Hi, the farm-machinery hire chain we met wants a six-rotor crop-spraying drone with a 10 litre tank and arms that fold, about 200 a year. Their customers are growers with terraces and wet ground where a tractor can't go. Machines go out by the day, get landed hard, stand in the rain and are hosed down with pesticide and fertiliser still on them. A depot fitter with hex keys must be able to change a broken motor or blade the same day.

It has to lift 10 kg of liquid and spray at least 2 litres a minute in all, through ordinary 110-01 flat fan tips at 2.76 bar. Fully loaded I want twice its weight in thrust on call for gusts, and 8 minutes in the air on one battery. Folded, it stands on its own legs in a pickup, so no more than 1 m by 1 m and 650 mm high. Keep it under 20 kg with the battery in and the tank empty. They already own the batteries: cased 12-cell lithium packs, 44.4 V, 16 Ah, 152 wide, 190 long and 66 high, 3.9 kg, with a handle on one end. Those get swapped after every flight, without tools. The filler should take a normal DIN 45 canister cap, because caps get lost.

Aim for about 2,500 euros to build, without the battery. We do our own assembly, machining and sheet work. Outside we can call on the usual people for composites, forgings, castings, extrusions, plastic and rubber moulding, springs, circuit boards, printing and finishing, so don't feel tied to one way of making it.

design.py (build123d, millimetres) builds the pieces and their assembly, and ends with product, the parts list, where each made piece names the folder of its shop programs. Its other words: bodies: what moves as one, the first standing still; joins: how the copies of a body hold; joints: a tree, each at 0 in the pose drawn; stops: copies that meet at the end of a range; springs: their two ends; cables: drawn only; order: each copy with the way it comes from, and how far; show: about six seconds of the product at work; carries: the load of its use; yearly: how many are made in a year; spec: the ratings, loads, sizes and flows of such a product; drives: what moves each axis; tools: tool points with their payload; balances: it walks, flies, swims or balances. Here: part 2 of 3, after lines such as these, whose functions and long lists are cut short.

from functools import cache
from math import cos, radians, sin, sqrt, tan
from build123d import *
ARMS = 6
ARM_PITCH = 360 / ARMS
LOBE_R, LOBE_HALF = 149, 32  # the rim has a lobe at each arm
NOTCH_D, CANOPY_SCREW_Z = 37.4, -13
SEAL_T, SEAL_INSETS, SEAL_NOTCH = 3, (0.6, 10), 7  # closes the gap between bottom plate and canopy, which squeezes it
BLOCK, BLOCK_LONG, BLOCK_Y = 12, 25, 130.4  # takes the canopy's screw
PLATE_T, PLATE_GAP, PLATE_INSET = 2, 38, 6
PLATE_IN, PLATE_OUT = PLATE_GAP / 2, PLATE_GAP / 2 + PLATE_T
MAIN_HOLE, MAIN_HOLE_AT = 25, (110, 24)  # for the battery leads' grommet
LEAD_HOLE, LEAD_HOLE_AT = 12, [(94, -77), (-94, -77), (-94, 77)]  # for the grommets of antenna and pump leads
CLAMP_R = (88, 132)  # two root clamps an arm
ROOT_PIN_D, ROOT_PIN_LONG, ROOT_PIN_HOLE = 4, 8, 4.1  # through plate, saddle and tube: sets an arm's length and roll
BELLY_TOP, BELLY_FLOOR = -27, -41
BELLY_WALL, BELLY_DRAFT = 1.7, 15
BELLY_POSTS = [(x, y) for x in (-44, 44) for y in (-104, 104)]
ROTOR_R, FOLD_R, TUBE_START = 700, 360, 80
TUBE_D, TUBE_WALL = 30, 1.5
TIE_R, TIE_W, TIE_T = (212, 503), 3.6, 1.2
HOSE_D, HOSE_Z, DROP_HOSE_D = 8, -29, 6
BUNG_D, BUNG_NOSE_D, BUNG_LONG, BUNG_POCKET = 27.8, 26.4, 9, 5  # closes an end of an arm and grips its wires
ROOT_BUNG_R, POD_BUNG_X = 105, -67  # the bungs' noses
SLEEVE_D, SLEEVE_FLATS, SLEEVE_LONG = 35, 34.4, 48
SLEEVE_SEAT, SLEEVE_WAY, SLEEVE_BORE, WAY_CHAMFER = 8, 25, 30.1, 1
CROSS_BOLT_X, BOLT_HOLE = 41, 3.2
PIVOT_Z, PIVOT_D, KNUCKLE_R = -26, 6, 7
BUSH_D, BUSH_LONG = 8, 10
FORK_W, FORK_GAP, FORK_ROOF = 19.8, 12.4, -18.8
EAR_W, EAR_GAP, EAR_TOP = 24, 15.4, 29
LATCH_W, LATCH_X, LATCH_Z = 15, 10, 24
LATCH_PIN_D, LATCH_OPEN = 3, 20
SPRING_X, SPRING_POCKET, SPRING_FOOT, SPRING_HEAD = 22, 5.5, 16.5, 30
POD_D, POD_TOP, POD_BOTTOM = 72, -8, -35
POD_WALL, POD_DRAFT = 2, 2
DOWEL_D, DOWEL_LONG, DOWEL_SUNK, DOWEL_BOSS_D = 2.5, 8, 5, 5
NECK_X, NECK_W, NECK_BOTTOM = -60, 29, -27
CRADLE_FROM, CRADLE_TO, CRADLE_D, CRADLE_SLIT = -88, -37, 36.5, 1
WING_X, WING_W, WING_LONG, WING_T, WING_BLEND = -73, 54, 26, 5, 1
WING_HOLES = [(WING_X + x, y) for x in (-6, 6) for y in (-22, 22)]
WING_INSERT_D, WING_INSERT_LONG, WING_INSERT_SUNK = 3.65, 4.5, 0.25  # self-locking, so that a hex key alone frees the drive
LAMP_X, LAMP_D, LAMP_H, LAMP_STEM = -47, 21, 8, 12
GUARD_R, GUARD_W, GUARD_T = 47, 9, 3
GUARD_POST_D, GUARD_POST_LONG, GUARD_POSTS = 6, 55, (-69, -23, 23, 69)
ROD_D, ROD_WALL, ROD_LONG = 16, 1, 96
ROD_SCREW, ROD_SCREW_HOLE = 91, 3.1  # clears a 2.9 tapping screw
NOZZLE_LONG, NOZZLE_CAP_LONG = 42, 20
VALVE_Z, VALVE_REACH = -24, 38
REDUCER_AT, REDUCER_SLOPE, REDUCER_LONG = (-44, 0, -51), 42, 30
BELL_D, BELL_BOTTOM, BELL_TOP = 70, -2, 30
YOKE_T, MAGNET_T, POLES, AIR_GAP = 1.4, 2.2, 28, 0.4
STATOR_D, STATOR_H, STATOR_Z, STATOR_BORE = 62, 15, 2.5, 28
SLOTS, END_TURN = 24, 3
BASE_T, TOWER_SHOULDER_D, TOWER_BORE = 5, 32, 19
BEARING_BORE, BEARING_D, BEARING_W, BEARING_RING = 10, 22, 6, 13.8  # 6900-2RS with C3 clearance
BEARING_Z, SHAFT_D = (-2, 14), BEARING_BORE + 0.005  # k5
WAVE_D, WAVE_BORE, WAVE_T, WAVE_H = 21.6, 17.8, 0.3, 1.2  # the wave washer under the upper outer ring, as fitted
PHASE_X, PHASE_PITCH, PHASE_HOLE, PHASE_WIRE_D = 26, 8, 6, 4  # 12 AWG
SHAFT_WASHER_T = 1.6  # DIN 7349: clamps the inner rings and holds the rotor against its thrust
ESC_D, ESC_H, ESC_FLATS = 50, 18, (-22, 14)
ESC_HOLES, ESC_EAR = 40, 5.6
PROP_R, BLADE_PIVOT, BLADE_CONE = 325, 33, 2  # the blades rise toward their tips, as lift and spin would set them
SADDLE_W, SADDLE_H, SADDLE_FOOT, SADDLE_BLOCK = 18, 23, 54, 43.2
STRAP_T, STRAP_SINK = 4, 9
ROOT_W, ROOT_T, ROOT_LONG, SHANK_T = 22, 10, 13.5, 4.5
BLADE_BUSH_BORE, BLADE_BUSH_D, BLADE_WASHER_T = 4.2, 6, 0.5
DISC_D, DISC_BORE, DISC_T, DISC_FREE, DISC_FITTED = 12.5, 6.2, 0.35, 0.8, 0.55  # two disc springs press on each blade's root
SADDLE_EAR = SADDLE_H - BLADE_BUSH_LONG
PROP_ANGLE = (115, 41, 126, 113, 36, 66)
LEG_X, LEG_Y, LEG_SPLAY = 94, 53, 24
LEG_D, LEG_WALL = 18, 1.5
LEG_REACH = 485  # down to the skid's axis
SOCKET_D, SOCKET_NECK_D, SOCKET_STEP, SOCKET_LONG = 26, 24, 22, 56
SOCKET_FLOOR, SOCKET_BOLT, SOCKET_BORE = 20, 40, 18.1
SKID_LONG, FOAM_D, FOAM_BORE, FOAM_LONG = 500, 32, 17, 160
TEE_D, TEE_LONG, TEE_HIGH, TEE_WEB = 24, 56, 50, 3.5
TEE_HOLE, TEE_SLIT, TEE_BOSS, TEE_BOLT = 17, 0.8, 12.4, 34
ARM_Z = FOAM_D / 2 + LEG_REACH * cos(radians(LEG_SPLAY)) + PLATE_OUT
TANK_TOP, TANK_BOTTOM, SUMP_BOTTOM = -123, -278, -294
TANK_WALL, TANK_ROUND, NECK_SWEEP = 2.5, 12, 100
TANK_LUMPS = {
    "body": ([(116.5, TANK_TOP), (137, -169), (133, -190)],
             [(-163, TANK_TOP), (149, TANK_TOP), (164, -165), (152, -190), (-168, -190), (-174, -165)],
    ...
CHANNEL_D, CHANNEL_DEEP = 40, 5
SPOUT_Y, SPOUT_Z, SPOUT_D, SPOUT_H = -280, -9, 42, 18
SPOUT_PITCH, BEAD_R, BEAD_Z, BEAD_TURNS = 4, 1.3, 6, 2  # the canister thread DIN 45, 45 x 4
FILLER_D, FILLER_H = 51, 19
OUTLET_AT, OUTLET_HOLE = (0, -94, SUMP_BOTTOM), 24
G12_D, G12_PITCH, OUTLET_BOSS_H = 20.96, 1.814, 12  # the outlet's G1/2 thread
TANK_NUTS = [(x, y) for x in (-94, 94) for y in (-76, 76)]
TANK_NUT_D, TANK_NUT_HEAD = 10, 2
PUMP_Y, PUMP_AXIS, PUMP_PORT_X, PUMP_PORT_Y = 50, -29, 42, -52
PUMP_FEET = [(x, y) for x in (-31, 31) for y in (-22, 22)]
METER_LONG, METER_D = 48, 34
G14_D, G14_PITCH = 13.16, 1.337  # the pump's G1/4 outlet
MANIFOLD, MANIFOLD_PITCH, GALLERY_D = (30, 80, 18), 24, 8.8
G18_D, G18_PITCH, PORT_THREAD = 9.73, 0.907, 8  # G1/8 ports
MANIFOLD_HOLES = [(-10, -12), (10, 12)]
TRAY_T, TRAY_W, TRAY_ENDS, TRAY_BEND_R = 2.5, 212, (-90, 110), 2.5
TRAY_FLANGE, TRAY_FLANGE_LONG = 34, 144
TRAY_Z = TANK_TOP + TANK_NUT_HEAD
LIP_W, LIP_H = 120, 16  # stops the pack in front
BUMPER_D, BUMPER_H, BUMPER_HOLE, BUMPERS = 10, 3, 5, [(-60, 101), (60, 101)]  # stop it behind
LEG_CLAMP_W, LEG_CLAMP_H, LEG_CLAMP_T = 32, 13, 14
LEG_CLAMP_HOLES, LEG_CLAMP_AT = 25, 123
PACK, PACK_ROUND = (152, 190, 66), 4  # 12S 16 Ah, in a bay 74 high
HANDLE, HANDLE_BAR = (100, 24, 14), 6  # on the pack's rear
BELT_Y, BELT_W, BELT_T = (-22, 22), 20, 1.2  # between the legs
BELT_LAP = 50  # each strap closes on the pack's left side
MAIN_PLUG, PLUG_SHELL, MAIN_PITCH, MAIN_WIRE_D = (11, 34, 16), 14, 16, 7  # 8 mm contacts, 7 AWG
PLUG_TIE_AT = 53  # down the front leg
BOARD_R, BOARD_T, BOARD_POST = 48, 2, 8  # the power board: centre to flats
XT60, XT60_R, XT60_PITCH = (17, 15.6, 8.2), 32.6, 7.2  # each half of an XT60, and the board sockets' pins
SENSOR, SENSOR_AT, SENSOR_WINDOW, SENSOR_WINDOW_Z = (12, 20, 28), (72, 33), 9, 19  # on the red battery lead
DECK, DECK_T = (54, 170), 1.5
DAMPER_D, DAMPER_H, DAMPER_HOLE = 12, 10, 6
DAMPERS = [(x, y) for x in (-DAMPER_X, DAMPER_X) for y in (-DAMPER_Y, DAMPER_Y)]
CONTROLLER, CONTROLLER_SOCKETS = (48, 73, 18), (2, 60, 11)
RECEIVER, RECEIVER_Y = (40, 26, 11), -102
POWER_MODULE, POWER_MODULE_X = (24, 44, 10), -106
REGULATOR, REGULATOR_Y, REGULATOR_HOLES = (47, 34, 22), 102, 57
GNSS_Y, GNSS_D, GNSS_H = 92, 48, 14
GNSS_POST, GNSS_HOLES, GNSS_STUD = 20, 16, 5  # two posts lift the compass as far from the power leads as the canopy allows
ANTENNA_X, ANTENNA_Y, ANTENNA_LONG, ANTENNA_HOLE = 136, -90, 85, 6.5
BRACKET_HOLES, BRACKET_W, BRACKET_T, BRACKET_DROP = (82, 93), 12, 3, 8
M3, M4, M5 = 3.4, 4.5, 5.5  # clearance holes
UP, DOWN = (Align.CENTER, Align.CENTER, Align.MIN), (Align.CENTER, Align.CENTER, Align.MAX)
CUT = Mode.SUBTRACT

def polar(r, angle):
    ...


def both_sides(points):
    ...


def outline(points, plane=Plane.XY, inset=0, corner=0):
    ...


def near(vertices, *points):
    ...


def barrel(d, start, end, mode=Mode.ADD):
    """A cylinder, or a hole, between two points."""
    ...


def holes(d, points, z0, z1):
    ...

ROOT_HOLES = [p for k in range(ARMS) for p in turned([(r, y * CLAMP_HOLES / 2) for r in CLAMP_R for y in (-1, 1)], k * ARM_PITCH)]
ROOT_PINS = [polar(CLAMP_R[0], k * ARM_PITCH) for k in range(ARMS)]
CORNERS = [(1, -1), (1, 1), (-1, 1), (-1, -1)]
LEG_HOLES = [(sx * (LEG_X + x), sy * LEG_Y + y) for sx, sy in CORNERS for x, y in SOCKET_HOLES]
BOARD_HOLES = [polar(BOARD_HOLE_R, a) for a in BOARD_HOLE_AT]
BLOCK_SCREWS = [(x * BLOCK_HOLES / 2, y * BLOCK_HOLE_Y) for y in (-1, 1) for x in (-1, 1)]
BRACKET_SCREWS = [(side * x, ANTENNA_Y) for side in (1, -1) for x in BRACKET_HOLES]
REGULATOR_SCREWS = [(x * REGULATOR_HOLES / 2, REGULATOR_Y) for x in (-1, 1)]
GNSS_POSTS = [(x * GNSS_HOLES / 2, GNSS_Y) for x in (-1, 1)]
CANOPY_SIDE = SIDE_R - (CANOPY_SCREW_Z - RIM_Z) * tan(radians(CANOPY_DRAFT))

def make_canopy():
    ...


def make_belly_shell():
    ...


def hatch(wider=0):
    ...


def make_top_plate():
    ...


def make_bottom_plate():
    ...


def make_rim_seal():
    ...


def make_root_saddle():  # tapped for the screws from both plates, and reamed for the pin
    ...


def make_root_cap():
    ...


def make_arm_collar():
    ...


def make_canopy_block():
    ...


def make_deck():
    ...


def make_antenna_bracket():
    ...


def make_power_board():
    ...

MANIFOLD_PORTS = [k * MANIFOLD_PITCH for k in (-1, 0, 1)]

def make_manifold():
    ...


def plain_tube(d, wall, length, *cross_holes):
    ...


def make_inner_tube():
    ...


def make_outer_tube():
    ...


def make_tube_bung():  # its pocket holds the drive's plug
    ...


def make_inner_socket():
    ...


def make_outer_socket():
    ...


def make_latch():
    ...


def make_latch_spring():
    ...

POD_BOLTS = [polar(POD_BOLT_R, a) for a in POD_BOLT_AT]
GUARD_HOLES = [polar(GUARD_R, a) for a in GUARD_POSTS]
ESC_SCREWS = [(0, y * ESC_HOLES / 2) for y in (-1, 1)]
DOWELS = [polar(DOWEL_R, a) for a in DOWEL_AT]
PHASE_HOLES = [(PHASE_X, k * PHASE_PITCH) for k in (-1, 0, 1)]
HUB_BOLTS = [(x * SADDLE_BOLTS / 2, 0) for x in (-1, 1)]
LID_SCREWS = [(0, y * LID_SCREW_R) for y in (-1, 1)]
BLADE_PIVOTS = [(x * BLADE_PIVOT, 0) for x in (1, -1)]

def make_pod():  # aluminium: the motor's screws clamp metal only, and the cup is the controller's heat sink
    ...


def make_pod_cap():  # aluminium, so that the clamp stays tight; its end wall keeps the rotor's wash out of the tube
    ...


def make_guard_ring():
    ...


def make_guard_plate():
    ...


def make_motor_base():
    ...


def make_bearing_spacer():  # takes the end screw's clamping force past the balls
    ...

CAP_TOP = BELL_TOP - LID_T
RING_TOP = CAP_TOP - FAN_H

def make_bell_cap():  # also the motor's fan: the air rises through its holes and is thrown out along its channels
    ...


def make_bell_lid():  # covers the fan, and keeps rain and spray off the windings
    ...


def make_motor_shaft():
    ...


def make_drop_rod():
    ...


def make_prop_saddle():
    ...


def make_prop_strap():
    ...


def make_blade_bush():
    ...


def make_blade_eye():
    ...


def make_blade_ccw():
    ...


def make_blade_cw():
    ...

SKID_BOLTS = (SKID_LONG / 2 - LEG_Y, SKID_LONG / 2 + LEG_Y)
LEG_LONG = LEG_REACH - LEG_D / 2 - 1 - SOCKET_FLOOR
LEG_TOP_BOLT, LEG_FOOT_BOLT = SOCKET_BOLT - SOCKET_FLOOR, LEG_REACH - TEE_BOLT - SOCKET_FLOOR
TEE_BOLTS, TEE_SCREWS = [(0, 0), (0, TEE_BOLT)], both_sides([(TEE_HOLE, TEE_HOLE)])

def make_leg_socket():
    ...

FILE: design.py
def make_leg():
    with BuildPart() as leg:
        add(plain_tube(LEG_D, LEG_WALL, LEG_LONG, LEG_TOP_BOLT))
        barrel(BOLT_HOLE, (-LEG_D, 0, LEG_FOOT_BOLT), (LEG_D, 0, LEG_FOOT_BOLT), CUT)
    return leg.part


def make_skid():
    return plain_tube(LEG_D, LEG_WALL, SKID_LONG, *SKID_BOLTS)


def make_foam_sleeve():
    return plain_tube(FOAM_D, (FOAM_D - FOAM_BORE) / 2, FOAM_LONG)


@cache
def tee_body():
    """Half of a tee before it is hollowed: the skid runs along x, the leg along y."""
    slit = Plane.XY.offset(TEE_SLIT / 2)
    with BuildPart() as body:
        barrel(TEE_D, (-TEE_LONG, 0, 0), (TEE_LONG, 0, 0))
        barrel(TEE_D - 0.4, (0, 0, 0), (0, TEE_HIGH + 1, 0))
        extrude(outline(both_sides([(TEE_LONG / 2, -TEE_D), (TEE_LONG / 2, TEE_HIGH)]), slit), TEE_D, taper=1, mode=Mode.INTERSECT)
        extrude(outline(both_sides([(TEE_LONG / 2 - 2, 2), (TEE_LONG / 2 - 2, TEE_HOLE + 2), (TEE_D / 2 - 3, TEE_HIGH - 8)]), slit,
                        corner=3), TEE_WEB, taper=2)
        with Locations(*[(x, y, LEG_D / 2) for x, y in TEE_BOLTS]):
            Cone(4, 3.5, TEE_BOSS - LEG_D / 2, align=UP)
    return body.part


def make_tee_half():
    body = tee_body()
    with BuildPart() as half:
        add(body)
        barrel(LEG_D, (-TEE_LONG, 0, 0), (TEE_LONG, 0, 0), CUT)
        barrel(LEG_D, (0, 0, 0), (0, TEE_HIGH + 1, 0), CUT)
        holes(M3, TEE_SCREWS + TEE_BOLTS, 0, TEE_D)
    return half.part


def thread_bead(d, z):
    """The raised round thread of the spout or its cap."""
    with BuildPart() as bead:
        with BuildLine() as path:
            Helix(SPOUT_PITCH, BEAD_TURNS * SPOUT_PITCH, d / 2, center=(0, 0, z))
        with BuildSketch(Plane(path.line @ 0, z_dir=path.line % 0)):
            Circle(BEAD_R)
        sweep(is_frenet=True)
    return bead.part


@cache
def tank_body():
    lumps = []
    for name, (front, side, plan) in TANK_LUMPS.items():
        flank = outline(side, Plane.YZ, TANK_ROUND)
        if name == "neck":  # its back sweeps into the body
            flank = fillet(flank.vertices().sort_by_distance((0, *side[2]))[0], NECK_SWEEP)
        with BuildPart() as lump:
            extrude(outline(both_sides(front), Plane.XZ, TANK_ROUND), ROTOR_R, both=True)
            extrude(flank, ROTOR_R, both=True, mode=Mode.INTERSECT)
            extrude(outline(both_sides(plan), Plane.XY, TANK_ROUND), ROTOR_R, both=True, mode=Mode.INTERSECT)
            offset(amount=TANK_ROUND)
        lumps.append(lump.part)
    with BuildPart() as body:
        for lump in lumps:
            add(lump)
        for y in BELT_Y:  # channels for the battery straps, which also stiffen the top
            barrel(CHANNEL_D, (-ROTOR_R, y, TANK_TOP - CHANNEL_DEEP + CHANNEL_D / 2),
                   (ROTOR_R, y, TANK_TOP - CHANNEL_DEEP + CHANNEL_D / 2), CUT)
        barrel(SPOUT_D, (0, SPOUT_Y, SPOUT_Z - 6), (0, SPOUT_Y, SPOUT_Z + SPOUT_H))
    return body.part


PUMP_NUTS = [(x, PUMP_Y + y) for x, y in PUMP_FEET]


def tank_skin():
    return tank_body() + Pos(0, SPOUT_Y, SPOUT_Z) * Rot(0, 0, 90) * thread_bead(SPOUT_D - 0.2, BEAD_Z)


def tank_room():
    """What the tank holds: 11 litres to the brim."""
    return offset(tank_body(), -TANK_WALL)


def make_tank():
    outside, inside = tank_skin(), tank_room()
    with BuildPart() as tank:
        add(outside)
        add(inside, mode=CUT)
        holes(SPOUT_D - 2 * TANK_WALL, [(0, SPOUT_Y)], SPOUT_Z + 1, SPOUT_Z + SPOUT_H)
        holes(TANK_NUT_D, TANK_NUTS, TANK_TOP - 5, TANK_TOP + 1)
        holes(TANK_NUT_D, PUMP_NUTS, TANK_BOTTOM - 1, TANK_BOTTOM + 5)
        holes(OUTLET_HOLE, [OUTLET_AT[:2]], OUTLET_AT[2] - 1, OUTLET_AT[2] + 5)
    return tank.part


TRAY_HALF = LEG_X + (-PLATE_OUT - TRAY_Z - TRAY_T) * tan(radians(LEG_SPLAY)) - LEG_CLAMP_H / cos(radians(LEG_SPLAY))  # where the flange's outside meets the top
FLANGE_HOLE_AT = LEG_CLAMP_AT - (TRAY_HALF - LEG_X) * sin(radians(LEG_SPLAY)) - (-PLATE_OUT - TRAY_Z - TRAY_T) * cos(radians(LEG_SPLAY))  # down the flange
FLANGE_HOLES = [sy * LEG_Y + y * LEG_CLAMP_HOLES / 2 for sy in (-1, 1) for y in (-1, 1)]
CLINCH_HOLE = 4.2
BELT_X = PACK[0] / 2 + 1.5
PACK_FRONT, PACK_Z = -PACK[1] / 2, TRAY_Z + TRAY_T


def tray_deck():
    with BuildSketch() as deck:
        with Locations((0, sum(TRAY_ENDS) / 2)):
            RectangleRounded(TRAY_W, TRAY_ENDS[1] - TRAY_ENDS[0], 10)
    return deck.sketch


def tray_openings():
    with BuildSketch() as openings:
        with Locations(*[(side * BELT_X, y) for side in (-1, 1) for y in BELT_Y]):
            SlotOverall(BELT_W + 5, 4, rotation=90)
        for side in (-1, 1):  # a herringbone of slots under the pack
            with Locations(*[(side * 37, 20 * k + 10) for k in range(-4, 4)]):
                SlotOverall(60, 11, rotation=side * 20)
            with Locations(*[(side * 98, 26 * k) for k in range(-2, 3)]):
                SlotOverall(30, 12, rotation=side * 40)
        with Locations(*TANK_NUTS):
            Circle(M5 / 2)
        with Locations(*BUMPERS):
            Circle(BUMPER_HOLE / 2)
    return openings.sketch


def make_battery_tray():
    down, out = Vector(*polar(1, LEG_SPLAY - 90)), Vector(*polar(1, LEG_SPLAY))
    corner = Vector(TRAY_HALF, TRAY_T)
    knee = Vector(TRAY_HALF - TRAY_T * tan(radians(45 - LEG_SPLAY / 2)), 0)
    half = [tuple(p)[:2] for p in (knee, corner + down * TRAY_FLANGE - out * TRAY_T, corner + down * TRAY_FLANGE, corner)]
    with BuildPart() as tray:
        with BuildSketch(Plane.XZ) as section:
            Polygon(*both_sides(half), align=None)
            fillet(near(section.vertices(), *both_sides(half[:1])), TRAY_BEND_R)
            fillet(near(section.vertices(), *both_sides(half[3:])), TRAY_BEND_R + TRAY_T)
        extrude(amount=TRAY_FLANGE_LONG / 2, both=True)
        extrude(tray_deck(), TRAY_T)
        with BuildSketch(Plane.YZ) as lip:
            face = PACK_FRONT - TRAY_BEND_R
            Polygon((0, 0), (0, TRAY_T), (face, TRAY_T), (face, LIP_H), (face - TRAY_T, LIP_H), (face - TRAY_T, 0), align=None)
            fillet(near(lip.vertices(), (face, TRAY_T)), TRAY_BEND_R)
            fillet(near(lip.vertices(), (face - TRAY_T, 0)), TRAY_BEND_R + TRAY_T)
        extrude(amount=LIP_W / 2, both=True)
        extrude(tray_openings(), TRAY_T, mode=CUT)
        hole = corner + down * FLANGE_HOLE_AT
        for side in (-1, 1):
            for y in FLANGE_HOLES:
                barrel(CLINCH_HOLE, (side * (hole + out).X, y, (hole + out).Y), (side * (hole - out * 3).X, y, (hole - out * 3).Y), CUT)
    return tray.part


# ---------------------------------------------------------------- standard parts

def screw(d, length, head, key, depth):
    """head: its outline from the shank up to the top face."""
    with BuildPart() as part:
        revolve(outline([(0, -length), (0.39 * d, -length), (d / 2, 0.12 * d - length), *head, (0, head[-1][1])], Plane.XZ), Axis.Z)
        with BuildSketch(Plane.XY.offset(head[-1][1])):
            RegularPolygon(key / 2, 6, major_radius=False)
        extrude(amount=-depth, mode=CUT)
    return part.part


def cap_screw(d, length):  # ISO 4762
    r, key = {3: (2.75, 2.5), 4: (3.5, 3)}[d]
    return screw(d, length, [(d / 2, 0), (r, 0), (r, 0.9 * d), (r - 0.08 * d, d)], key, 0.55 * d)


def button_screw(d, length):  # ISO 7380
    r, h, key = 0.95 * d, 0.55 * d, {3: 2, 4: 2.5, 5: 3}[d]
    return screw(d, length, [(d / 2, 0), (r, 0), (r, 0.15 * h), (0.91 * r, 0.4 * h), (0.41 * r, h)], key, 0.6 * h)


def countersunk_screw(d, length):  # ISO 10642
    return screw(d, length, [(d / 2, -0.62 * d), (1.12 * d, 0)], 2.5, 0.44 * d)


def tapping_screw(d, length):
    with BuildPart() as part:
        revolve(outline([(0, -length), (0.3, -length), (d / 2, 0.8 * d - length), (d / 2, 0), (2.75, 0), (2.75, 1.4), (1.8, 2.4),
                         (0, 2.4)], Plane.XZ), Axis.Z)
        with Locations((0, 0, 2.4)):
            Box(2.8, 0.7, 1.3, align=DOWN, mode=CUT)
            Box(0.7, 2.8, 1.3, align=DOWN, mode=CUT)
    return part.part


def hexagon(flats, z0, z1):
    with BuildSketch(Plane.XY.offset(z0)) as section:
        RegularPolygon(flats / 2, 6, major_radius=False)
    extrude(section.sketch, z1 - z0)


def lock_nut(d):  # ISO 10511
    flats, h, top = {3: (5.5, 2.4, 4), 5: (8, 4.7, 6.2)}[d]
    with BuildPart() as nut:
        hexagon(flats, 0, h)
        with Locations((0, 0, h)):
            Cone(0.47 * flats, 0.4 * flats, top - h, align=UP)
        holes(d, [(0, 0)], 0, top)
    return nut.part


def ring(bore, d, height):
    return plain_tube(d, (d - bore) / 2, height)


def dowel(d, length):  # ISO 2338
    r, lead = d / 2, d / 10
    return round_part((0, 0), (r - lead, 0), (r, lead), (r, length - lead), (r - lead, length), (0, length))


def make_wave_washer():
    rise = (WAVE_H - WAVE_T) / 2
    rims = [Edge.make_spline([(*polar(d / 2, a), rise + rise * cos(radians(3 * a))) for a in range(0, 360, 10)], periodic=True)
            for d in (WAVE_BORE, WAVE_D)]
    with BuildPart() as washer:
        extrude(Face.make_surface_from_curves(*rims), WAVE_T, dir=(0, 0, 1))
    return washer.part


def round_part(*points):
    with BuildPart() as part:
        revolve(outline(points, Plane.XZ), Axis.Z)
    return part.part


def standoff(length):
    with BuildPart() as post:
        with BuildSketch():
            RegularPolygon(5.5 / 2, 6, major_radius=False, rotation=30)
        extrude(amount=length)
        holes(3, [(0, 0)], 0, length)
    return post.part


def make_receiver_post():
    with BuildPart() as post:
        hexagon(5.5, 0, GNSS_POST)
        barrel(3, (0, 0, GNSS_POST), (0, 0, GNSS_POST + GNSS_STUD))
        holes(3, [(0, 0)], 0, 8)
    return post.part


def make_pivot_screw():  # ISO 7379, 6 x 20, M5
    with BuildPart() as part:
        revolve(outline([(0, -9.5), (2, -9.5), (2.5, -9), (2.5, -2.4), (1.93, -2.4), (1.93, 0), (2.99, 0), (2.99, 20), (5, 20), (5, 24),
                         (4.5, 24.5), (0, 24.5)], Plane.XZ), Axis.Z)
        with BuildSketch(Plane.XY.offset(24.5)):
            RegularPolygon(1.5, 6, major_radius=False)
        extrude(amount=-2.4, mode=CUT)
    return part.part


def make_disc_spring():  # drawn unloaded, so that its rim lies 0.25 inside what it presses on
    return round_part((DISC_BORE / 2, 0), (DISC_BORE / 2, -DISC_T), (DISC_D / 2, -DISC_FREE), (DISC_D / 2, DISC_T - DISC_FREE))


def make_clinch_nut():
    return round_part((1.5, -0.9), (2.1, -0.9), (2.1, 0), (3.15, 0), (3.15, 1.5), (1.5, 1.5))


def make_guard_post():
    r, top = GUARD_POST_D / 2, GUARD_POST_LONG
    return round_part((0, 8), (1.5, 8), (1.5, 0), (r, 0), (r, top), (1.5, top), (1.5, top - 8), (0, top - 8))


def make_tank_insert():  # blind, and welded all round under its flange, so that the tank stays tight
    r = TANK_NUT_D / 2
    return round_part((0, -14), (r, -14), (r, 0), (8, 0), (8, TANK_NUT_HEAD), (2.5, TANK_NUT_HEAD), (2.5, -11), (0, -11))


def grommet(hole, bore, d):
    r, lip = hole / 2, 2
    return round_part((bore / 2, -lip), (d / 2, -lip), (d / 2, 0), (r, 0), (r, PLATE_T), (d / 2, PLATE_T), (d / 2, PLATE_T + lip),
                      (bore / 2, PLATE_T + lip))


def make_hatch_edging():
    with BuildPart() as edging:
        extrude(Pos(0, 0, -1) * hatch(2), PLATE_T + 2)
        extrude(Pos(0, 0, -1) * hatch(-2), PLATE_T + 2, mode=CUT)
        extrude(hatch(3) - hatch(), PLATE_T, mode=CUT)
    return edging.part


def make_damper():  # a hollow ball, buttoned into top plate and deck
    r, neck, lip, wall = DAMPER_D / 2, DAMPER_HOLE / 2, 1.2, 1
    top = DAMPER_H + DECK_T
    return round_part((neck - wall, -PLATE_T - lip), (neck + lip, -PLATE_T - lip), (neck + lip, -PLATE_T), (neck, -PLATE_T), (neck, 0),
                      (r - 1.5, 0), (r, 3), (r, DAMPER_H - 3), (r - 1.5, DAMPER_H), (neck, DAMPER_H), (neck, top), (neck + lip, top),
                      (neck + lip, top + lip), (neck - wall, top + lip), (neck - wall, DAMPER_H - wall), (r - 2, DAMPER_H - wall),
                      (r - wall, DAMPER_H - 3), (r - wall, 3), (r - 2, wall), (neck - wall, wall))


def make_pack_bumper():
    r, stem = BUMPER_D / 2, BUMPER_HOLE / 2
    return round_part((0, BUMPER_H), (r - 0.5, BUMPER_H), (r, 0), (stem, 0), (stem, -TRAY_T), (stem + 0.8, -TRAY_T),
                      (stem - 0.5, -TRAY_T - 1.6), (0, -TRAY_T - 1.6))


def make_skid_plug():
    r = LEG_D / 2 - LEG_WALL + 0.25
    return round_part((r - 1.5, -11), (r - 0.7, -11), (r, -10), (r, 0), (LEG_D / 2, 0), (LEG_D / 2, 2), (LEG_D / 2 - 1, 3), (0, 3),
                      (0, 1), (r - 1.5, 1))


def make_phase_grommet():
    r, bore = PHASE_HOLE / 2 + 0.1, PHASE_WIRE_D / 2 + 0.05
    return round_part((bore, -0.8), (r + 0.5, -0.8), (r + 0.5, 0), (r, 0), (r, BASE_T), (bore, BASE_T))


def hose_tie(d, eye, reach):
    """A tie round a tube, which runs along z, with an eye for the hose."""
    with BuildPart() as tie:
        with BuildSketch():
            Circle(d / 2 + TIE_T)
            with Locations((0, reach)):
                Circle(eye / 2 + TIE_T)
            Rectangle(5, reach, align=(Align.CENTER, Align.MIN))
            Circle(d / 2, mode=CUT)
            with Locations((0, reach)):
                Circle(eye / 2, mode=CUT)
        extrude(amount=TIE_W / 2, both=True)
    return tie.part


# ---------------------------------------------------------------- bought units

def make_stator():
    root, shoe = STATOR_BORE / 2 + 4, STATOR_D / 2 - 1.5
    with BuildPart() as stator:
        with BuildSketch():
            Circle(STATOR_D / 2)
            Circle(shoe, mode=CUT)
            with PolarLocations(STATOR_D / 2 - 1, SLOTS, start_angle=180 / SLOTS):
                Rectangle(3, 1.8, mode=CUT)
            with PolarLocations((root + shoe) / 2, SLOTS):
                Rectangle(shoe - root + 1, 2.6)
            Circle(root)
            Circle(STATOR_BORE / 2, mode=CUT)
        extrude(amount=STATOR_H)
        with BuildSketch(Plane.XY.offset(-END_TURN)):  # a coil on each tooth
            with PolarLocations((root + shoe) / 2, SLOTS):
                Trapezoid(6.6, shoe - root - 1, 85, rotation=90)
        extrude(amount=STATOR_H + 2 * END_TURN)
    return stator.part


def make_magnet_ring():
    inside = STATOR_D / 2 + AIR_GAP
    with BuildPart() as rotor:
        add(ring(BELL_D - 2 * YOKE_T, BELL_D, RING_TOP - BELL_BOTTOM))
        with BuildSketch(Plane.XY.offset(STATOR_Z - BELL_BOTTOM - 0.5)):
            with PolarLocations(inside + MAGNET_T / 2 + 0.1, POLES):
                Rectangle(MAGNET_T + 0.2, 5.8)
        extrude(amount=STATOR_H + 1)
    return rotor.part


def make_speed_controller():  # potted in a finned case, which the motor's cooling air passes first
    with BuildPart() as unit:
        with BuildSketch():
            Circle(ESC_D / 2)
            with Locations((sum(ESC_FLATS) / 2, 0)):
                Rectangle(ESC_FLATS[1] - ESC_FLATS[0], ESC_D, mode=Mode.INTERSECT)
        extrude(amount=-ESC_H)
        with Locations((0, 0, -ESC_H)), GridLocations(0, 5, 1, 6):
            Box(ESC_D, 2.5, 3, align=UP, mode=CUT)
        holes(3.2, ESC_SCREWS, -ESC_EAR, 0)
        holes(7, ESC_SCREWS, -ESC_H, -ESC_EAR)
    return unit.part


def make_lamp():
    r = LAMP_D / 2
    with BuildPart() as lamp:
        Cylinder(r, LAMP_H, align=DOWN)
        fillet(lamp.faces().sort_by(Axis.Z)[0].edges(), 4)
        Cylinder(LAMP_STEM / 2, POD_WALL + 1, align=UP)
    return lamp.part


NOZZLE_STEM, NOZZLE_SOCKET = 18, 10


def make_nozzle_body():
    stem = ROD_D / 2 - ROD_WALL - 0.05
    with BuildPart() as body:
        revolve(outline([(0, NOZZLE_STEM), (stem, NOZZLE_STEM), (stem, 0), (9.5, 0), (9.5, -5), (7.5, -7), (7.5, -NOZZLE_LONG - 6),
                         (0, -NOZZLE_LONG - 6)], Plane.XZ), Axis.Z)
        barrel(14, (0, 0, VALVE_Z), (VALVE_REACH, 0, VALVE_Z))  # the anti-drip valve
        fillet(body.faces().sort_by(Axis.X)[-1].edges(), 3)
        with BuildSketch(Plane.YZ.offset(13)):
            with Locations((0, VALVE_Z)):
                RegularPolygon(12.5, 8)
        extrude(amount=14)
        holes(DROP_HOSE_D + 0.2, [(0, 0)], NOZZLE_STEM - NOZZLE_SOCKET, NOZZLE_STEM)
        holes(2.4, [(0, 1.8)], -4, NOZZLE_STEM - NOZZLE_SOCKET)  # past the fixing screw
        holes(3, [(0, 0)], -NOZZLE_LONG - 6, 0)
        barrel(2.3, (0, -ROD_D / 2, ROD_LONG - ROD_SCREW), (0, -0.9, ROD_LONG - ROD_SCREW), CUT)
    return body.part


def make_nozzle_cap():
    with BuildPart() as cap:
        revolve(outline([(7.5, 0), (11.5, 0), (11.5, -11), (9, -14), (6.5, -14), (5.5, -NOZZLE_CAP_LONG), (0.6, -NOZZLE_CAP_LONG),
                         (1.5, -6), (7.5, -6)], Plane.XZ), Axis.Z)
        with Locations((0, -13, -1), (0, 13, -1)):  # wings
            Box(3, 6, 10, align=DOWN)
        with Locations((0, 0, -NOZZLE_CAP_LONG)):  # the fan's slit
            Box(1, 12, 2, align=UP, mode=CUT)
    return cap.part


def make_hose_reducer():
    a, b = HOSE_D / 2, DROP_HOSE_D / 2
    return round_part((a, 0), (7.2, 0), (7.2, 2), (5.5, 2), (5.5, 4), (6.8, 4), (6.8, 15), (5.6, 18), (5.6, REDUCER_LONG),
                      (b, REDUCER_LONG), (b, 18), (2, 18), (2, 15), (a, 15))


FITTING_LONG = 21


def make_push_in_fitting():
    with BuildPart() as fitting:
        hexagon(14, 0, 5)
        barrel(G18_D, (0, 0, -6), (0, 0, 0))
        barrel(13.8, (0, 0, 5), (0, 0, FITTING_LONG - 2.5))
        barrel(12, (0, 0, 5), (0, 0, FITTING_LONG))
        holes(6, [(0, 0)], -6, FITTING_LONG)
        holes(HOSE_D + 0.2, [(0, 0)], 2.5, FITTING_LONG)
    return fitting.part


def make_filler_cap():
    bore = SPOUT_D + 2 * BEAD_R + 0.4
    bead = Rot(0, 0, 90) * thread_bead(bore + 0.6, BEAD_Z - SPOUT_H - 1.8)
    with BuildPart() as cap:
        with Locations((0, 0, 3)):
            Cylinder(FILLER_D / 2, FILLER_H, align=DOWN)
        fillet(cap.faces().sort_by(Axis.Z)[-1].edges(), 2.5)
        with Locations((0, 0, -0.5)), PolarLocations(FILLER_D / 2, 18):  # grip ribs
            Box(1.6, 2.5, FILLER_H - 5, align=DOWN)
        holes(bore, [(0, 0)], -FILLER_H, 0)
        add(bead)
        holes(1.5, [(0, 0)], 0, 3)  # vent
    return cap.part


OUTLET_DROP, OUTLET_REACH, SUCTION_D = 16, 26, 12


def make_outlet_boss():
    r, pilot = G12_D / 2, OUTLET_HOLE / 2
    return round_part((r, -OUTLET_BOSS_H), (16, -OUTLET_BOSS_H), (16, 0), (pilot, 0), (pilot, TANK_WALL), (r, TANK_WALL))


def make_tank_outlet():  # unscrews with its strainer, to be rinsed
    with BuildPart() as outlet:
        hexagon(27, -6, 0)
        barrel(G12_D, (0, 0, 0), (0, 0, OUTLET_BOSS_H))
        barrel(16, (0, 0, 0), (0, 0, OUTLET_BOSS_H + 30))  # strainer
        barrel(18, (0, 0, 0), (0, 0, -OUTLET_DROP - 10))
        barrel(17, (0, 0, -OUTLET_DROP), (OUTLET_REACH, 0, -OUTLET_DROP))
        holes(11, [(0, 0)], -OUTLET_DROP - 6, OUTLET_BOSS_H + 28)
        barrel(9, (0, 0, -OUTLET_DROP), (OUTLET_REACH, 0, -OUTLET_DROP), CUT)
        barrel(SUCTION_D + 0.2, (10, 0, -OUTLET_DROP), (OUTLET_REACH, 0, -OUTLET_DROP), CUT)
        with Locations((0, 0, OUTLET_BOSS_H + 1)):
            Box(17, 5, 24, align=UP, mode=CUT)
    return outlet.part


PUMP_FOOT_T, PUMP_TAIL, PUMP_PORT = 3, 42, (PUMP_PORT_Y, PUMP_AXIS - 14)


def make_pump_body():
    with BuildPart() as pump:
        with BuildSketch():
            RectangleRounded(76, 60, 6)
        extrude(amount=-PUMP_FOOT_T)
        Box(24, 56, 10, align=DOWN)
        barrel(46, (0, -32, PUMP_AXIS), (0, PUMP_TAIL, PUMP_AXIS))  # motor
        with BuildSketch(Plane.XZ.offset(32)):  # diaphragm head
            with Locations((0, PUMP_AXIS)):
                RectangleRounded(52, 52, 10)
        extrude(amount=40)
        barrel(18, (-PUMP_PORT_X, *PUMP_PORT), (PUMP_PORT_X, *PUMP_PORT))
        barrel(8, (-PUMP_PORT_X, *PUMP_PORT), (PUMP_PORT_X, *PUMP_PORT), CUT)
        barrel(G14_D, (9 - PUMP_PORT_X, *PUMP_PORT), (-PUMP_PORT_X, *PUMP_PORT), CUT)  # outlet
        barrel(SUCTION_D + 0.2, (PUMP_PORT_X - 16, *PUMP_PORT), (PUMP_PORT_X, *PUMP_PORT), CUT)  # inlet
        barrel(31, (0, -24, PUMP_AXIS), (0, 30, PUMP_AXIS), CUT)
        barrel(5.05, (0, -46, PUMP_AXIS), (0, 38, PUMP_AXIS), CUT)
        barrel(3, (0, 29, PUMP_AXIS + 10), (0, PUMP_TAIL, PUMP_AXIS + 10), CUT)  # breather
        barrel(19, (0, -44, PUMP_AXIS), (0, -35, PUMP_AXIS), CUT)
        holes(M5, PUMP_FEET, -PUMP_FOOT_T, 0)
    return pump.part


def make_pump_rotor():
    with BuildPart() as rotor:
        barrel(5, (0, -45.9, PUMP_AXIS), (0, 37.9, PUMP_AXIS))
        barrel(30, (0, -23, PUMP_AXIS), (0, 29, PUMP_AXIS))
        barrel(14, (0, -43, PUMP_AXIS + 1.5), (0, -36, PUMP_AXIS + 1.5))  # eccentric
    return rotor.part

def make_flow_meter():
    with BuildPart() as meter:
        hexagon(17, 0, 5)
        barrel(G14_D, (0, 0, -8), (0, 0, 0))
        barrel(14, (0, 0, 0), (0, 0, METER_LONG))
        barrel(METER_D, (-11, 0, METER_LONG / 2), (11, 0, METER_LONG / 2))  # the turbine's chamber
        holes(6, [(0, 0)], -8, METER_LONG)
        holes(HOSE_D + 0.2, [(0, 0)], METER_LONG - 12, METER_LONG)
    return meter.part


def case(size, corner=3):
    with BuildPart() as unit:
        with BuildSketch():
            RectangleRounded(*size[:2], corner)
        extrude(amount=size[2])
        chamfer(unit.faces().sort_by(Axis.Z)[-1].edges(), 1)
    return unit.part


def make_flight_controller():
    with BuildPart() as unit:
        add(case(CONTROLLER, 5))
        with Locations((0, 0, CONTROLLER[2])), GridLocations(6, 0, 5, 1):
            Box(2, 40, 1, align=DOWN, mode=CUT)
        with Locations((0, 0, 3)):  # a row of sockets on each side
            Box(CONTROLLER[0] + 2 * CONTROLLER_SOCKETS[0], *CONTROLLER_SOCKETS[1:], align=UP)
    return unit.part


def make_current_sensor():
    with BuildPart() as unit:
        add(case(SENSOR))
        barrel(SENSOR_WINDOW, (-SENSOR[0], 0, SENSOR_WINDOW_Z), (SENSOR[0], 0, SENSOR_WINDOW_Z), CUT)
    return unit.part


def make_pump_regulator():
    with BuildPart() as unit:
        add(case(REGULATOR))
        with BuildSketch():
            SlotCenterToCenter(REGULATOR_HOLES, 8)
        extrude(amount=2)
        holes(M3, [(x * REGULATOR_HOLES / 2, 0) for x in (-1, 1)], 0, 2)
    return unit.part


def make_satellite_receiver():
    with BuildPart() as unit:
        Cylinder(GNSS_D / 2, GNSS_H, align=UP)
        fillet(unit.faces().sort_by(Axis.Z)[-1].edges(), 5)
        holes(3, [(x, 0) for x, _ in GNSS_POSTS], 0, GNSS_STUD + 1)
    return unit.part


SMA_D, SMA_PITCH, SMA_NUT = 6.35, 0.706, 2  # 1/4-36 UNS


def make_antenna_socket():
    with BuildPart() as part:
        hexagon(8, -BRACKET_T - 6, -BRACKET_T)
        barrel(SMA_D, (0, 0, -BRACKET_T), (0, 0, SMA_NUT + 7))
    return part.part


def make_antenna_nut():
    with BuildPart() as nut:
        hexagon(8, 0, SMA_NUT)
        holes(SMA_D, [(0, 0)], 0, SMA_NUT)
    return nut.part


def make_antenna():
    return round_part((SMA_D / 2, 0), (4.5, 0), (4.5, 12), (3.3, 16), (2.6, ANTENNA_LONG - 1), (1.6, ANTENNA_LONG), (0, ANTENNA_LONG),
                      (0, 8), (SMA_D / 2, 8))


def make_battery():
    w, reach, h = HANDLE
    with BuildPart() as pack:
        Box(*PACK, align=UP)
        fillet(pack.edges().filter_by(Axis.Y), PACK_ROUND)
        with BuildSketch(Plane.XY.offset((PACK[2] - h) / 2)):
            with Locations((0, PACK[1] / 2)):
                RectangleRounded(w, 2 * reach, 10)
                RectangleRounded(w - 2 * HANDLE_BAR, 2 * (reach - HANDLE_BAR), 10 - HANDLE_BAR, mode=CUT)
        extrude(amount=h)
        with Locations((0, PACK[1] / 2, PACK[2] - 12)):  # the charger's balance and data socket
            Box(36, 10, 7, mode=CUT)
    return pack.part


def make_battery_strap():
    w, h = PACK[0], PACK[2] + TRAY_T
    with BuildPart() as strap:
        with BuildSketch(Plane.XZ) as loop:
            with Locations((0, h / 2)):
                Rectangle(w + 2 * BELT_T, h + 2 * BELT_T)
            fillet(loop.vertices().group_by(Axis.Y)[-1], PACK_ROUND + BELT_T)
            with BuildSketch(mode=CUT) as inside:
                with Locations((0, h / 2)):
                    Rectangle(w, h)
                fillet(inside.vertices().group_by(Axis.Y)[-1], PACK_ROUND)
            with Locations((-w / 2 - BELT_T, h / 2 + TRAY_T)):
                Rectangle(BELT_T, BELT_LAP, align=(Align.MAX, Align.CENTER))
        extrude(amount=BELT_W / 2, both=True)
    return strap.part


def plug_half(size, male, grip=0):
    """Half of a keyed power connector, which mates along x: the mating face at x = 0, the underside at z = 0."""
    long, w, h = size

    def key(inset):
        return outline([(-w / 2, 0), (w / 2 - h / 3, 0), (w / 2, h / 3), (w / 2, 2 * h / 3), (w / 2 - h / 3, h), (-w / 2, h)], Plane.YZ,
                       inset)

    with BuildPart() as half:
        extrude(key(0), long if male else -long)
        extrude(key(1.2 - grip), -7, mode=Mode.ADD if male else CUT)
    return half.part


def main_half(male):
    """Half of the main connector, with a grip groove in each broad face."""
    long, w, h = MAIN_PLUG
    half = plug_half(MAIN_PLUG, male)
    with BuildPart() as grooved:
        add(half)
        with Locations(*[((1 if male else -1) * long / 2, -h / 6, z) for z in (0, h)]):
            Box(4, w - h / 2, 1, mode=CUT)
    return grooved.part


def make_plug_shell():  # covers the soldered ends of a connector half's leads
    with BuildPart() as shell:
        with BuildSketch(Plane.YZ):
            with Locations((0, MAIN_PLUG[2] / 2)):
                RectangleRounded(*MAIN_PLUG[1:], 2)
        extrude(amount=PLUG_SHELL)
    return shell.part


def make_plug_tie():
    """Two loops at right angles: one round the leg's socket, one round the main plug's shell."""
    _, w, h = MAIN_PLUG
    middle = SOCKET_NECK_D / 2 + 2 * TIE_T + h / 2
    with BuildPart() as tie:
        with BuildSketch(Plane.XZ):
            with Locations((middle - 0.2, 0)):
                RectangleRounded(h + 2 * TIE_T + 0.4, w + 2 * TIE_T, 2 + TIE_T)
            with Locations((middle, 0)):
                RectangleRounded(h, w, 2, mode=CUT)
        extrude(amount=TIE_W / 2, both=True)
        Cylinder(SOCKET_NECK_D / 2 + TIE_T, TIE_W)
        Cylinder(SOCKET_NECK_D / 2, TIE_W, mode=CUT)
    return tie.part


# ---------------------------------------------------------------- where everything stands

HUB = Pos(0, 0, ARM_Z)
OVER, ALONG_X, ALONG_Y = Rot(180, 0, 0), Rot(0, 90, 0), Rot(-90, 0, 0)
ARM_AT = [HUB * Rot(0, 0, k * ARM_PITCH) for k in range(ARMS)]
FOLD_AT = [arm * Pos(FOLD_R, 0, 0) for arm in ARM_AT]
POD_AT = [arm * Pos(ROTOR_R, 0, 0) for arm in ARM_AT]
ROTOR_AT = [pod * Rot(0, 0, PROP_ANGLE[k] - k * ARM_PITCH) for k, pod in enumerate(POD_AT)]
BLADE_Z = BELL_TOP + SADDLE_EAR + BLADE_WASHER_T + ROOT_T / 2
BLADE_AT = [rotor * Rot(0, 0, a) * Pos(BLADE_PIVOT, 0, BLADE_Z) for rotor in ROTOR_AT for a in (0, 180)]
PROP_TOP = BELL_TOP + SADDLE_H + STRAP_T
ROD_END = POD_BOTTOM - ROD_LONG
REDUCER = Pos(REDUCER_AT) * Rot(0, 90 + REDUCER_SLOPE, 0)
SPLAY = polar(1, LEG_SPLAY)
LEG_AT = [Plane((sx * LEG_X, sy * LEG_Y, ARM_Z - PLATE_OUT), (sx * SPLAY[0], 0, SPLAY[1]), (sx * SPLAY[1], 0, -SPLAY[0])).location
          for sx, sy in CORNERS]
TEE_AT = [leg * Pos(0, 0, LEG_REACH) * Plane((0, 0, 0), (0, -1, 0), (1, 0, 0)).location for leg in LEG_AT]
SKID_AT = [Pos(side * (LEG_X + LEG_REACH * SPLAY[1]), 0, FOAM_D / 2) * ALONG_Y for side in (1, -1)]
LEG_CLAMP_SCREWS = [leg * Pos(0, y * LEG_CLAMP_HOLES / 2, LEG_CLAMP_AT) * ALONG_X for leg in LEG_AT for y in (-1, 1)]
PUMP_AT = HUB * Pos(0, PUMP_Y, TANK_BOTTOM - TANK_NUT_HEAD)
METER_AT = PUMP_AT * Pos(-PUMP_PORT_X, *PUMP_PORT) * Rot(0, -90, 0)
MANIFOLD_Z = -PLATE_OUT - MANIFOLD[2] / 2
FITTING_AT = [HUB * Pos(side * MANIFOLD[0] / 2, y, MANIFOLD_Z) * Rot(0, side * 90, 0) for side in (1, -1)
              for y in MANIFOLD_PORTS] + [HUB * Pos(0, MANIFOLD[1] / 2, MANIFOLD_Z) * ALONG_Y]
BOARD_TOP = -PLATE_IN + BOARD_POST + BOARD_T
DECK_Z = PLATE_OUT + DAMPER_H
SIDES = [HUB, HUB * Rot(0, 0, 180)]
BRACKET_Z = -PLATE_OUT - BRACKET_DROP
BRACKET_AT = [HUB * Pos(0, ANTENNA_Y, BRACKET_Z) * Rot(0, 0, a) for a in (0, 180)]
MAIN_AT = LEG_AT[0] * Plane((SOCKET_NECK_D / 2 + 2 * TIE_T, MAIN_PLUG[0] + PLUG_SHELL / 2, PLUG_TIE_AT), (0, -1, 0), (1, 0, 0)).location
MAIN_REACH = MAIN_PLUG[0] + PLUG_SHELL
ROOT_BUNG_AT = [arm * Plane((ROOT_BUNG_R, 0, 0), (0, 1, 0), (-1, 0, 0)).location for arm in ARM_AT]
POD_BUNG_AT = [pod * Plane((POD_BUNG_X, 0, 0), (0, 1, 0), (1, 0, 0)).location for pod in POD_AT]
DRIVE_PLUG_X = POD_BUNG_X + BUNG_POCKET - XT60[0]


def spots(frames, points, z, turn=Rot()):
    return [frame * Pos(x, y, z) * turn for frame in frames for x, y in points]


if __name__ == "__main__":
    m3_nut, button_3x5, button_3x8, cap_3x35 = lock_nut(3), button_screw(3, 5), button_screw(3, 8), cap_screw(3, 35)

    def copies(piece, places):
        return [place * piece for place in places]

    def centred(frames, z, turn=Rot()):
        return spots(frames, [(0, 0)], z, turn)

    assembly = Compound(children=[
        HUB * Pos(0, 0, -PLATE_OUT) * make_bottom_plate(),  # Bottom plate-1
        HUB * Pos(0, 0, -PLATE_OUT - SEAL_T) * make_rim_seal(),  # Rim seal-1
        HUB * Pos(0, 0, PLATE_IN) * make_top_plate(),  # Top plate-1
        HUB * make_canopy(),  # Canopy-1
        HUB * make_belly_shell(),  # Belly shell-1
        *copies(make_root_saddle(), spots(ARM_AT, [(r, 0) for r in CLAMP_R], 0, ALONG_X)),  # Root saddle
        *copies(make_root_cap(), spots(ARM_AT, [(r, 0) for r in CLAMP_R], 0, Rot(0, -90, 0))),  # Root cap
        *copies(dowel(ROOT_PIN_D, ROOT_PIN_LONG), spots([HUB], ROOT_PINS, -PLATE_OUT)),  # Root pin
        *copies(cap_screw(3, 30), spots([HUB], ROOT_HOLES, PLATE_OUT)),  # Root screw
        *copies(cap_screw(3, 10), spots([HUB], ROOT_HOLES, -PLATE_OUT, OVER)),  # Saddle screw
        *copies(make_arm_collar(), [arm * Pos(LOBE_R - 0.2, 0, 0) * ALONG_X * Rot(0, 0, 90) for arm in ARM_AT]),  # Arm collar
        *copies(make_canopy_block(), [side * Rot(0, 0, 180) * Pos(0, BLOCK_Y, -PLATE_IN) for side in SIDES]),  # Canopy block
        *copies(button_3x8, spots([HUB], BLOCK_SCREWS, -PLATE_OUT, OVER)),  # Block screw
        *copies(button_3x8, [side * Pos(0, -CANOPY_SIDE - 0.15, CANOPY_SCREW_Z) * Rot(90, 0, 0) for side in SIDES]),  # Canopy screw
        *copies(standoff(-BELLY_FLOOR - PLATE_OUT), spots([HUB], BELLY_POSTS, BELLY_FLOOR)),  # Belly post
        *copies(button_3x8, spots([HUB], BELLY_POSTS, -PLATE_IN) + spots([HUB], BELLY_POSTS, BELLY_FLOOR - BELLY_WALL, OVER)),  # Belly screw
        HUB * Pos(0, 0, BOARD_TOP - BOARD_T) * make_power_board(),  # Power board-1
        *copies(standoff(BOARD_POST), spots([HUB], BOARD_HOLES, -PLATE_IN)),  # Board post
        *copies(button_3x5, spots([HUB], BOARD_HOLES, -PLATE_OUT, OVER) + spots([HUB], BOARD_HOLES, BOARD_TOP)),  # Board screw
        HUB * Pos(*MAIN_HOLE_AT, -PLATE_OUT) * grommet(MAIN_HOLE, 19, 30),  # Main grommet-1
        *copies(grommet(LEAD_HOLE, 8, 16), spots([HUB], LEAD_HOLE_AT, -PLATE_OUT)),  # Lead grommet
        HUB * Pos(0, 0, PLATE_IN) * make_hatch_edging(),  # Hatch edging-1
        *copies(plug_half(XT60, False), spots(ARM_AT, [(BOARD_R, 0)], BOARD_TOP)),  # Arm power socket
        *copies(plug_half(XT60, True, 0.02), spots(ARM_AT, [(BOARD_R, 0)], BOARD_TOP)),  # Arm power plug
        *copies(make_damper(), spots([HUB], DAMPERS, PLATE_OUT)),  # Damper
        HUB * Pos(0, 0, DECK_Z) * make_deck(),  # Deck-1
        HUB * Pos(0, 0, DECK_Z + DECK_T) * make_flight_controller(),  # Flight controller-1
        *copies(make_receiver_post(), spots([HUB], GNSS_POSTS, PLATE_OUT)),  # Receiver post
        *copies(button_3x8, spots([HUB], GNSS_POSTS, PLATE_IN, OVER)),  # Receiver screw
        HUB * Pos(0, GNSS_Y, PLATE_OUT + GNSS_POST) * make_satellite_receiver(),  # Satellite receiver-1
        HUB * Pos(*SENSOR_AT, -PLATE_IN) * make_current_sensor(),  # Current sensor-1
        HUB * Pos(POWER_MODULE_X, 0, PLATE_OUT) * case(POWER_MODULE),  # Power module-1
        HUB * Pos(0, RECEIVER_Y, -PLATE_IN) * case(RECEIVER),  # Radio receiver-1
        HUB * Pos(0, REGULATOR_Y, -PLATE_IN) * make_pump_regulator(),  # Pump regulator-1
        *copies(button_screw(3, 10), spots([HUB], REGULATOR_SCREWS, -PLATE_IN + 2)),  # Regulator screw
        *copies(m3_nut, spots([HUB], REGULATOR_SCREWS, -PLATE_OUT, OVER)),  # Regulator nut
        *copies(make_antenna_bracket(), centred(BRACKET_AT, -BRACKET_T)),  # Antenna bracket
        *copies(ring(3.2, 6, BRACKET_DROP), spots([HUB], BRACKET_SCREWS, BRACKET_Z)),  # Bracket spacer
        *copies(button_screw(3, 18), spots([HUB], BRACKET_SCREWS, BRACKET_Z - BRACKET_T, OVER)),  # Bracket screw
        *copies(m3_nut, spots([HUB], BRACKET_SCREWS, -PLATE_IN)),  # Bracket nut
        *copies(make_antenna_socket(), spots(BRACKET_AT, [(ANTENNA_X, 0)], 0)),  # Antenna socket
        *copies(make_antenna_nut(), spots(BRACKET_AT, [(ANTENNA_X, 0)], 0)),  # Antenna nut
        *copies(make_antenna(), spots(BRACKET_AT, [(ANTENNA_X, 0)], SMA_NUT)),  # Antenna
        HUB * Pos(0, 0, MANIFOLD_Z) * make_manifold(),  # Manifold-1
        *copies(button_screw(3, 10), spots([HUB], MANIFOLD_HOLES, -PLATE_IN)),  # Manifold screw
        *copies(make_push_in_fitting(), FITTING_AT),  # Hose fitting

        *copies(make_inner_tube(), spots(ARM_AT, [(TUBE_START, 0)], 0, ALONG_X)),  # Inner tube
        *copies(make_outer_tube(), spots(FOLD_AT, [(SLEEVE_SEAT, 0)], 0, ALONG_X)),  # Outer tube
        *copies(make_tube_bung(), [bung for pair in zip(ROOT_BUNG_AT, POD_BUNG_AT) for bung in pair]),  # Tube bung
        *copies(plug_half(XT60, False), spots(POD_AT, [(DRIVE_PLUG_X, 0)], -XT60[2] / 2)),  # Drive socket
        *copies(plug_half(XT60, True, 0.02), spots(POD_AT, [(DRIVE_PLUG_X, 0)], -XT60[2] / 2)),  # Drive plug
        *copies(make_inner_socket(), FOLD_AT),  # Inner socket
        *copies(make_outer_socket(), FOLD_AT),  # Outer socket
        *copies(cap_screw(3, 40), spots(FOLD_AT, [(x, SLEEVE_FLATS / 2) for x in (-CROSS_BOLT_X, CROSS_BOLT_X)], 0, ALONG_Y)),  # Tube bolt
        *copies(m3_nut, spots(FOLD_AT, [(x, -SLEEVE_FLATS / 2) for x in (-CROSS_BOLT_X, CROSS_BOLT_X)], 0, ALONG_Y * OVER)),  # Tube nut
        *copies(make_pivot_screw(), spots(FOLD_AT, [(0, FORK_W / 2 - 20)], PIVOT_Z, ALONG_Y)),  # Pivot screw
        *copies(ring(PIVOT_D + 0.02, BUSH_D, BUSH_LONG), spots(FOLD_AT, [(0, -BUSH_LONG / 2)], PIVOT_Z, ALONG_Y)),  # Pivot bush
        *copies(ring(5.3, 10, 1), spots(FOLD_AT, [(0, FORK_W / 2 - 20)], PIVOT_Z, ALONG_Y * OVER)),  # Pivot washer
        *copies(lock_nut(5), spots(FOLD_AT, [(0, FORK_W / 2 - 21)], PIVOT_Z, ALONG_Y * OVER)),  # Pivot nut
        *copies(make_latch(), spots(FOLD_AT, [(LATCH_X, 0)], LATCH_Z)),  # Latch
        *copies(dowel(LATCH_PIN_D, EAR_W), spots(FOLD_AT, [(LATCH_X, -EAR_W / 2)], LATCH_Z, ALONG_Y)),  # Latch pin
        *copies(make_latch_spring(), spots(FOLD_AT, [(SPRING_X, 0)], SPRING_FOOT)),  # Latch spring
        *copies(hose_tie(TUBE_D, HOSE_D + 0.4, -HOSE_Z), spots(ARM_AT, [(r, 0) for r in TIE_R], 0, ALONG_X * Rot(0, 0, -90))),  # Hose tie

        *copies(make_pod(), POD_AT),  # Pod
        *copies(make_pod_cap(), POD_AT),  # Pod cap
        *copies(dowel(DOWEL_D, DOWEL_LONG), spots(POD_AT, DOWELS, POD_TOP - DOWEL_SUNK)),  # Motor dowel
        *copies(cap_screw(3, 12), spots(POD_AT, WING_HOLES, CRADLE_SLIT / 2 + WING_T)),  # Pod screw
        *copies(ring(3, WING_INSERT_D, WING_INSERT_LONG), spots(POD_AT, WING_HOLES, -CRADLE_SLIT / 2 - WING_INSERT_SUNK - WING_INSERT_LONG)),  # Pod insert
        *copies(make_lamp(), spots(POD_AT, [(LAMP_X, 0)], NECK_BOTTOM)),  # Lamp
        *copies(make_speed_controller(), centred(POD_AT, POD_TOP)),  # Speed controller
        *copies(button_screw(3, 10), spots(POD_AT, ESC_SCREWS, POD_TOP - ESC_EAR, OVER)),  # Controller screw
        *copies(make_guard_plate(), centred(POD_AT, POD_BOTTOM - GUARD_T)),  # Guard plate
        *copies(cap_3x35, spots(POD_AT, POD_BOLTS, POD_BOTTOM - GUARD_T, OVER)),  # Motor screw
        *copies(make_guard_post(), spots(POD_AT, GUARD_HOLES, POD_BOTTOM)),  # Guard post
        *copies(make_guard_ring(), centred(POD_AT, POD_BOTTOM + GUARD_POST_LONG)),  # Guard ring
        *copies(button_3x8, spots(POD_AT, GUARD_HOLES, POD_BOTTOM + GUARD_POST_LONG + GUARD_T)),  # Guard screw
        *copies(button_3x8, spots(POD_AT, GUARD_HOLES, POD_BOTTOM - GUARD_T, OVER)),  # Post screw
        *copies(make_motor_base(), POD_AT),  # Motor base
        *copies(make_phase_grommet(), spots(POD_AT, PHASE_HOLES, POD_TOP)),  # Phase grommet
        *copies(make_stator(), centred(POD_AT, STATOR_Z)),  # Stator
        *copies(ring(BEARING_RING + 0.6, BEARING_D, BEARING_W), [pod * Pos(0, 0, z) for pod in POD_AT for z in BEARING_Z]),  # Bearing outer ring
        *copies(ring(BEARING_BORE, BEARING_RING, BEARING_W), [pod * Pos(0, 0, z) for pod in POD_AT for z in BEARING_Z]),  # Bearing inner ring
        *copies(make_bearing_spacer(), centred(POD_AT, BEARING_Z[0] + BEARING_W)),  # Bearing spacer
        *copies(make_wave_washer(), centred(POD_AT, BEARING_Z[1] - WAVE_H)),  # Wave washer
        *copies(make_magnet_ring(), centred(ROTOR_AT, BELL_BOTTOM)),  # Magnet ring
        *copies(make_bell_cap(), ROTOR_AT),  # Bell cap
        *copies(make_bell_lid(), centred(ROTOR_AT, CAP_TOP)),  # Bell lid
        *copies(button_3x8, spots(ROTOR_AT, LID_SCREWS, BELL_TOP)),  # Lid screw
        *copies(make_motor_shaft(), ROTOR_AT),  # Motor shaft
        *copies(ring(4.3, 12, SHAFT_WASHER_T), centred(ROTOR_AT, BEARING_Z[0] - SHAFT_WASHER_T)),  # Shaft washer
        *copies(button_screw(4, 10), centred(ROTOR_AT, BEARING_Z[0] - SHAFT_WASHER_T, OVER)),  # Shaft screw

        *copies(make_prop_saddle(), centred(ROTOR_AT, BELL_TOP)),  # Propeller saddle
        *copies(make_prop_strap(), centred(ROTOR_AT, BELL_TOP + SADDLE_H)),  # Propeller strap
        *copies(cap_3x35, spots(ROTOR_AT, HUB_BOLTS, PROP_TOP)),  # Propeller screw
        *copies(countersunk_screw(4, 25), spots(ROTOR_AT, BLADE_PIVOTS, PROP_TOP)),  # Blade screw
        *copies(make_blade_bush(), spots(ROTOR_AT, BLADE_PIVOTS, BELL_TOP + SADDLE_EAR)),  # Blade bush
        *copies(make_blade_eye(), centred(BLADE_AT, -ROOT_T / 2)),  # Blade eye
        *copies(ring(6.2, 16, BLADE_WASHER_T), [blade * Pos(0, 0, z) for blade in BLADE_AT for z in (-ROOT_T / 2 - BLADE_WASHER_T, ROOT_T / 2)]),  # Blade washer
        *copies(make_disc_spring(), [blade * Pos(0, 0, ROOT_T / 2 + BLADE_WASHER_T + DISC_FITTED) * turn for blade in BLADE_AT for turn in (Rot(), OVER)]),  # Disc spring
        *copies(make_blade_cw(), [blade for i, blade in enumerate(BLADE_AT) if i // 2 % 2 == 0]),  # Clockwise blade
        *copies(make_blade_ccw(), [blade for i, blade in enumerate(BLADE_AT) if i // 2 % 2 == 1]),  # Anticlockwise blade

        *copies(make_drop_rod(), centred(POD_AT, ROD_END)),  # Drop rod
        *copies(make_nozzle_body(), centred(POD_AT, ROD_END)),  # Nozzle body
        *copies(make_nozzle_cap(), centred(POD_AT, ROD_END - NOZZLE_LONG)),  # Nozzle cap
        *copies(tapping_screw(2.9, 6.5), spots(POD_AT, [(0, -ROD_D / 2)], POD_BOTTOM - ROD_SCREW, ALONG_Y * OVER)),  # Nozzle screw
        *copies(make_hose_reducer(), [pod * REDUCER for pod in POD_AT]),  # Hose reducer

        *copies(make_leg_socket(), LEG_AT),  # Leg socket
        *copies(button_screw(4, 10), spots([HUB], LEG_HOLES, -PLATE_IN)),  # Socket screw
        *copies(make_leg(), centred(LEG_AT, SOCKET_FLOOR)),  # Leg
        *copies(cap_screw(3, 30), spots(LEG_AT, [(0, SOCKET_NECK_D / 2)], SOCKET_BOLT, ALONG_Y)),  # Leg bolt
        *copies(m3_nut, spots(LEG_AT, [(0, -SOCKET_NECK_D / 2)], SOCKET_BOLT, ALONG_Y * OVER)),  # Leg nut
        *copies(make_tee_half(), [tee * Rot(0, a, 0) for a in (0, 180) for tee in TEE_AT]),  # Tee half
        *copies(cap_screw(3, 14), spots(TEE_AT, TEE_SCREWS, TEE_SLIT / 2 + TEE_WEB)),  # Tee screw
        *copies(m3_nut, spots(TEE_AT, TEE_SCREWS, -TEE_SLIT / 2 - TEE_WEB, OVER)),  # Tee nut
        *copies(make_skid(), [skid * Rot(0, 0, 90 - side * LEG_SPLAY) * Pos(0, 0, -SKID_LONG / 2) for skid, side in zip(SKID_AT, (1, -1))]),  # Skid
        *copies(cap_screw(3, 30), spots(TEE_AT, TEE_BOLTS, TEE_BOSS)),  # Skid bolt
        *copies(m3_nut, spots(TEE_AT, TEE_BOLTS, -TEE_BOSS, OVER)),  # Skid nut
        *copies(make_foam_sleeve(), [skid * turn * Pos(0, 0, SKID_LONG / 2 - FOAM_LONG) for skid in SKID_AT for turn in (Rot(), OVER)]),  # Foam sleeve
        *copies(make_skid_plug(), [skid * turn * Pos(0, 0, SKID_LONG / 2) for skid in SKID_AT for turn in (Rot(), OVER)]),  # Skid plug

        HUB * make_tank(),  # Tank-1
        HUB * Pos(0, SPOUT_Y, SPOUT_Z + SPOUT_H) * make_filler_cap(),  # Filler cap-1
        *copies(make_tank_insert(), spots([HUB], TANK_NUTS, TANK_TOP) + spots([HUB], PUMP_NUTS, TANK_BOTTOM, OVER)),  # Tank insert
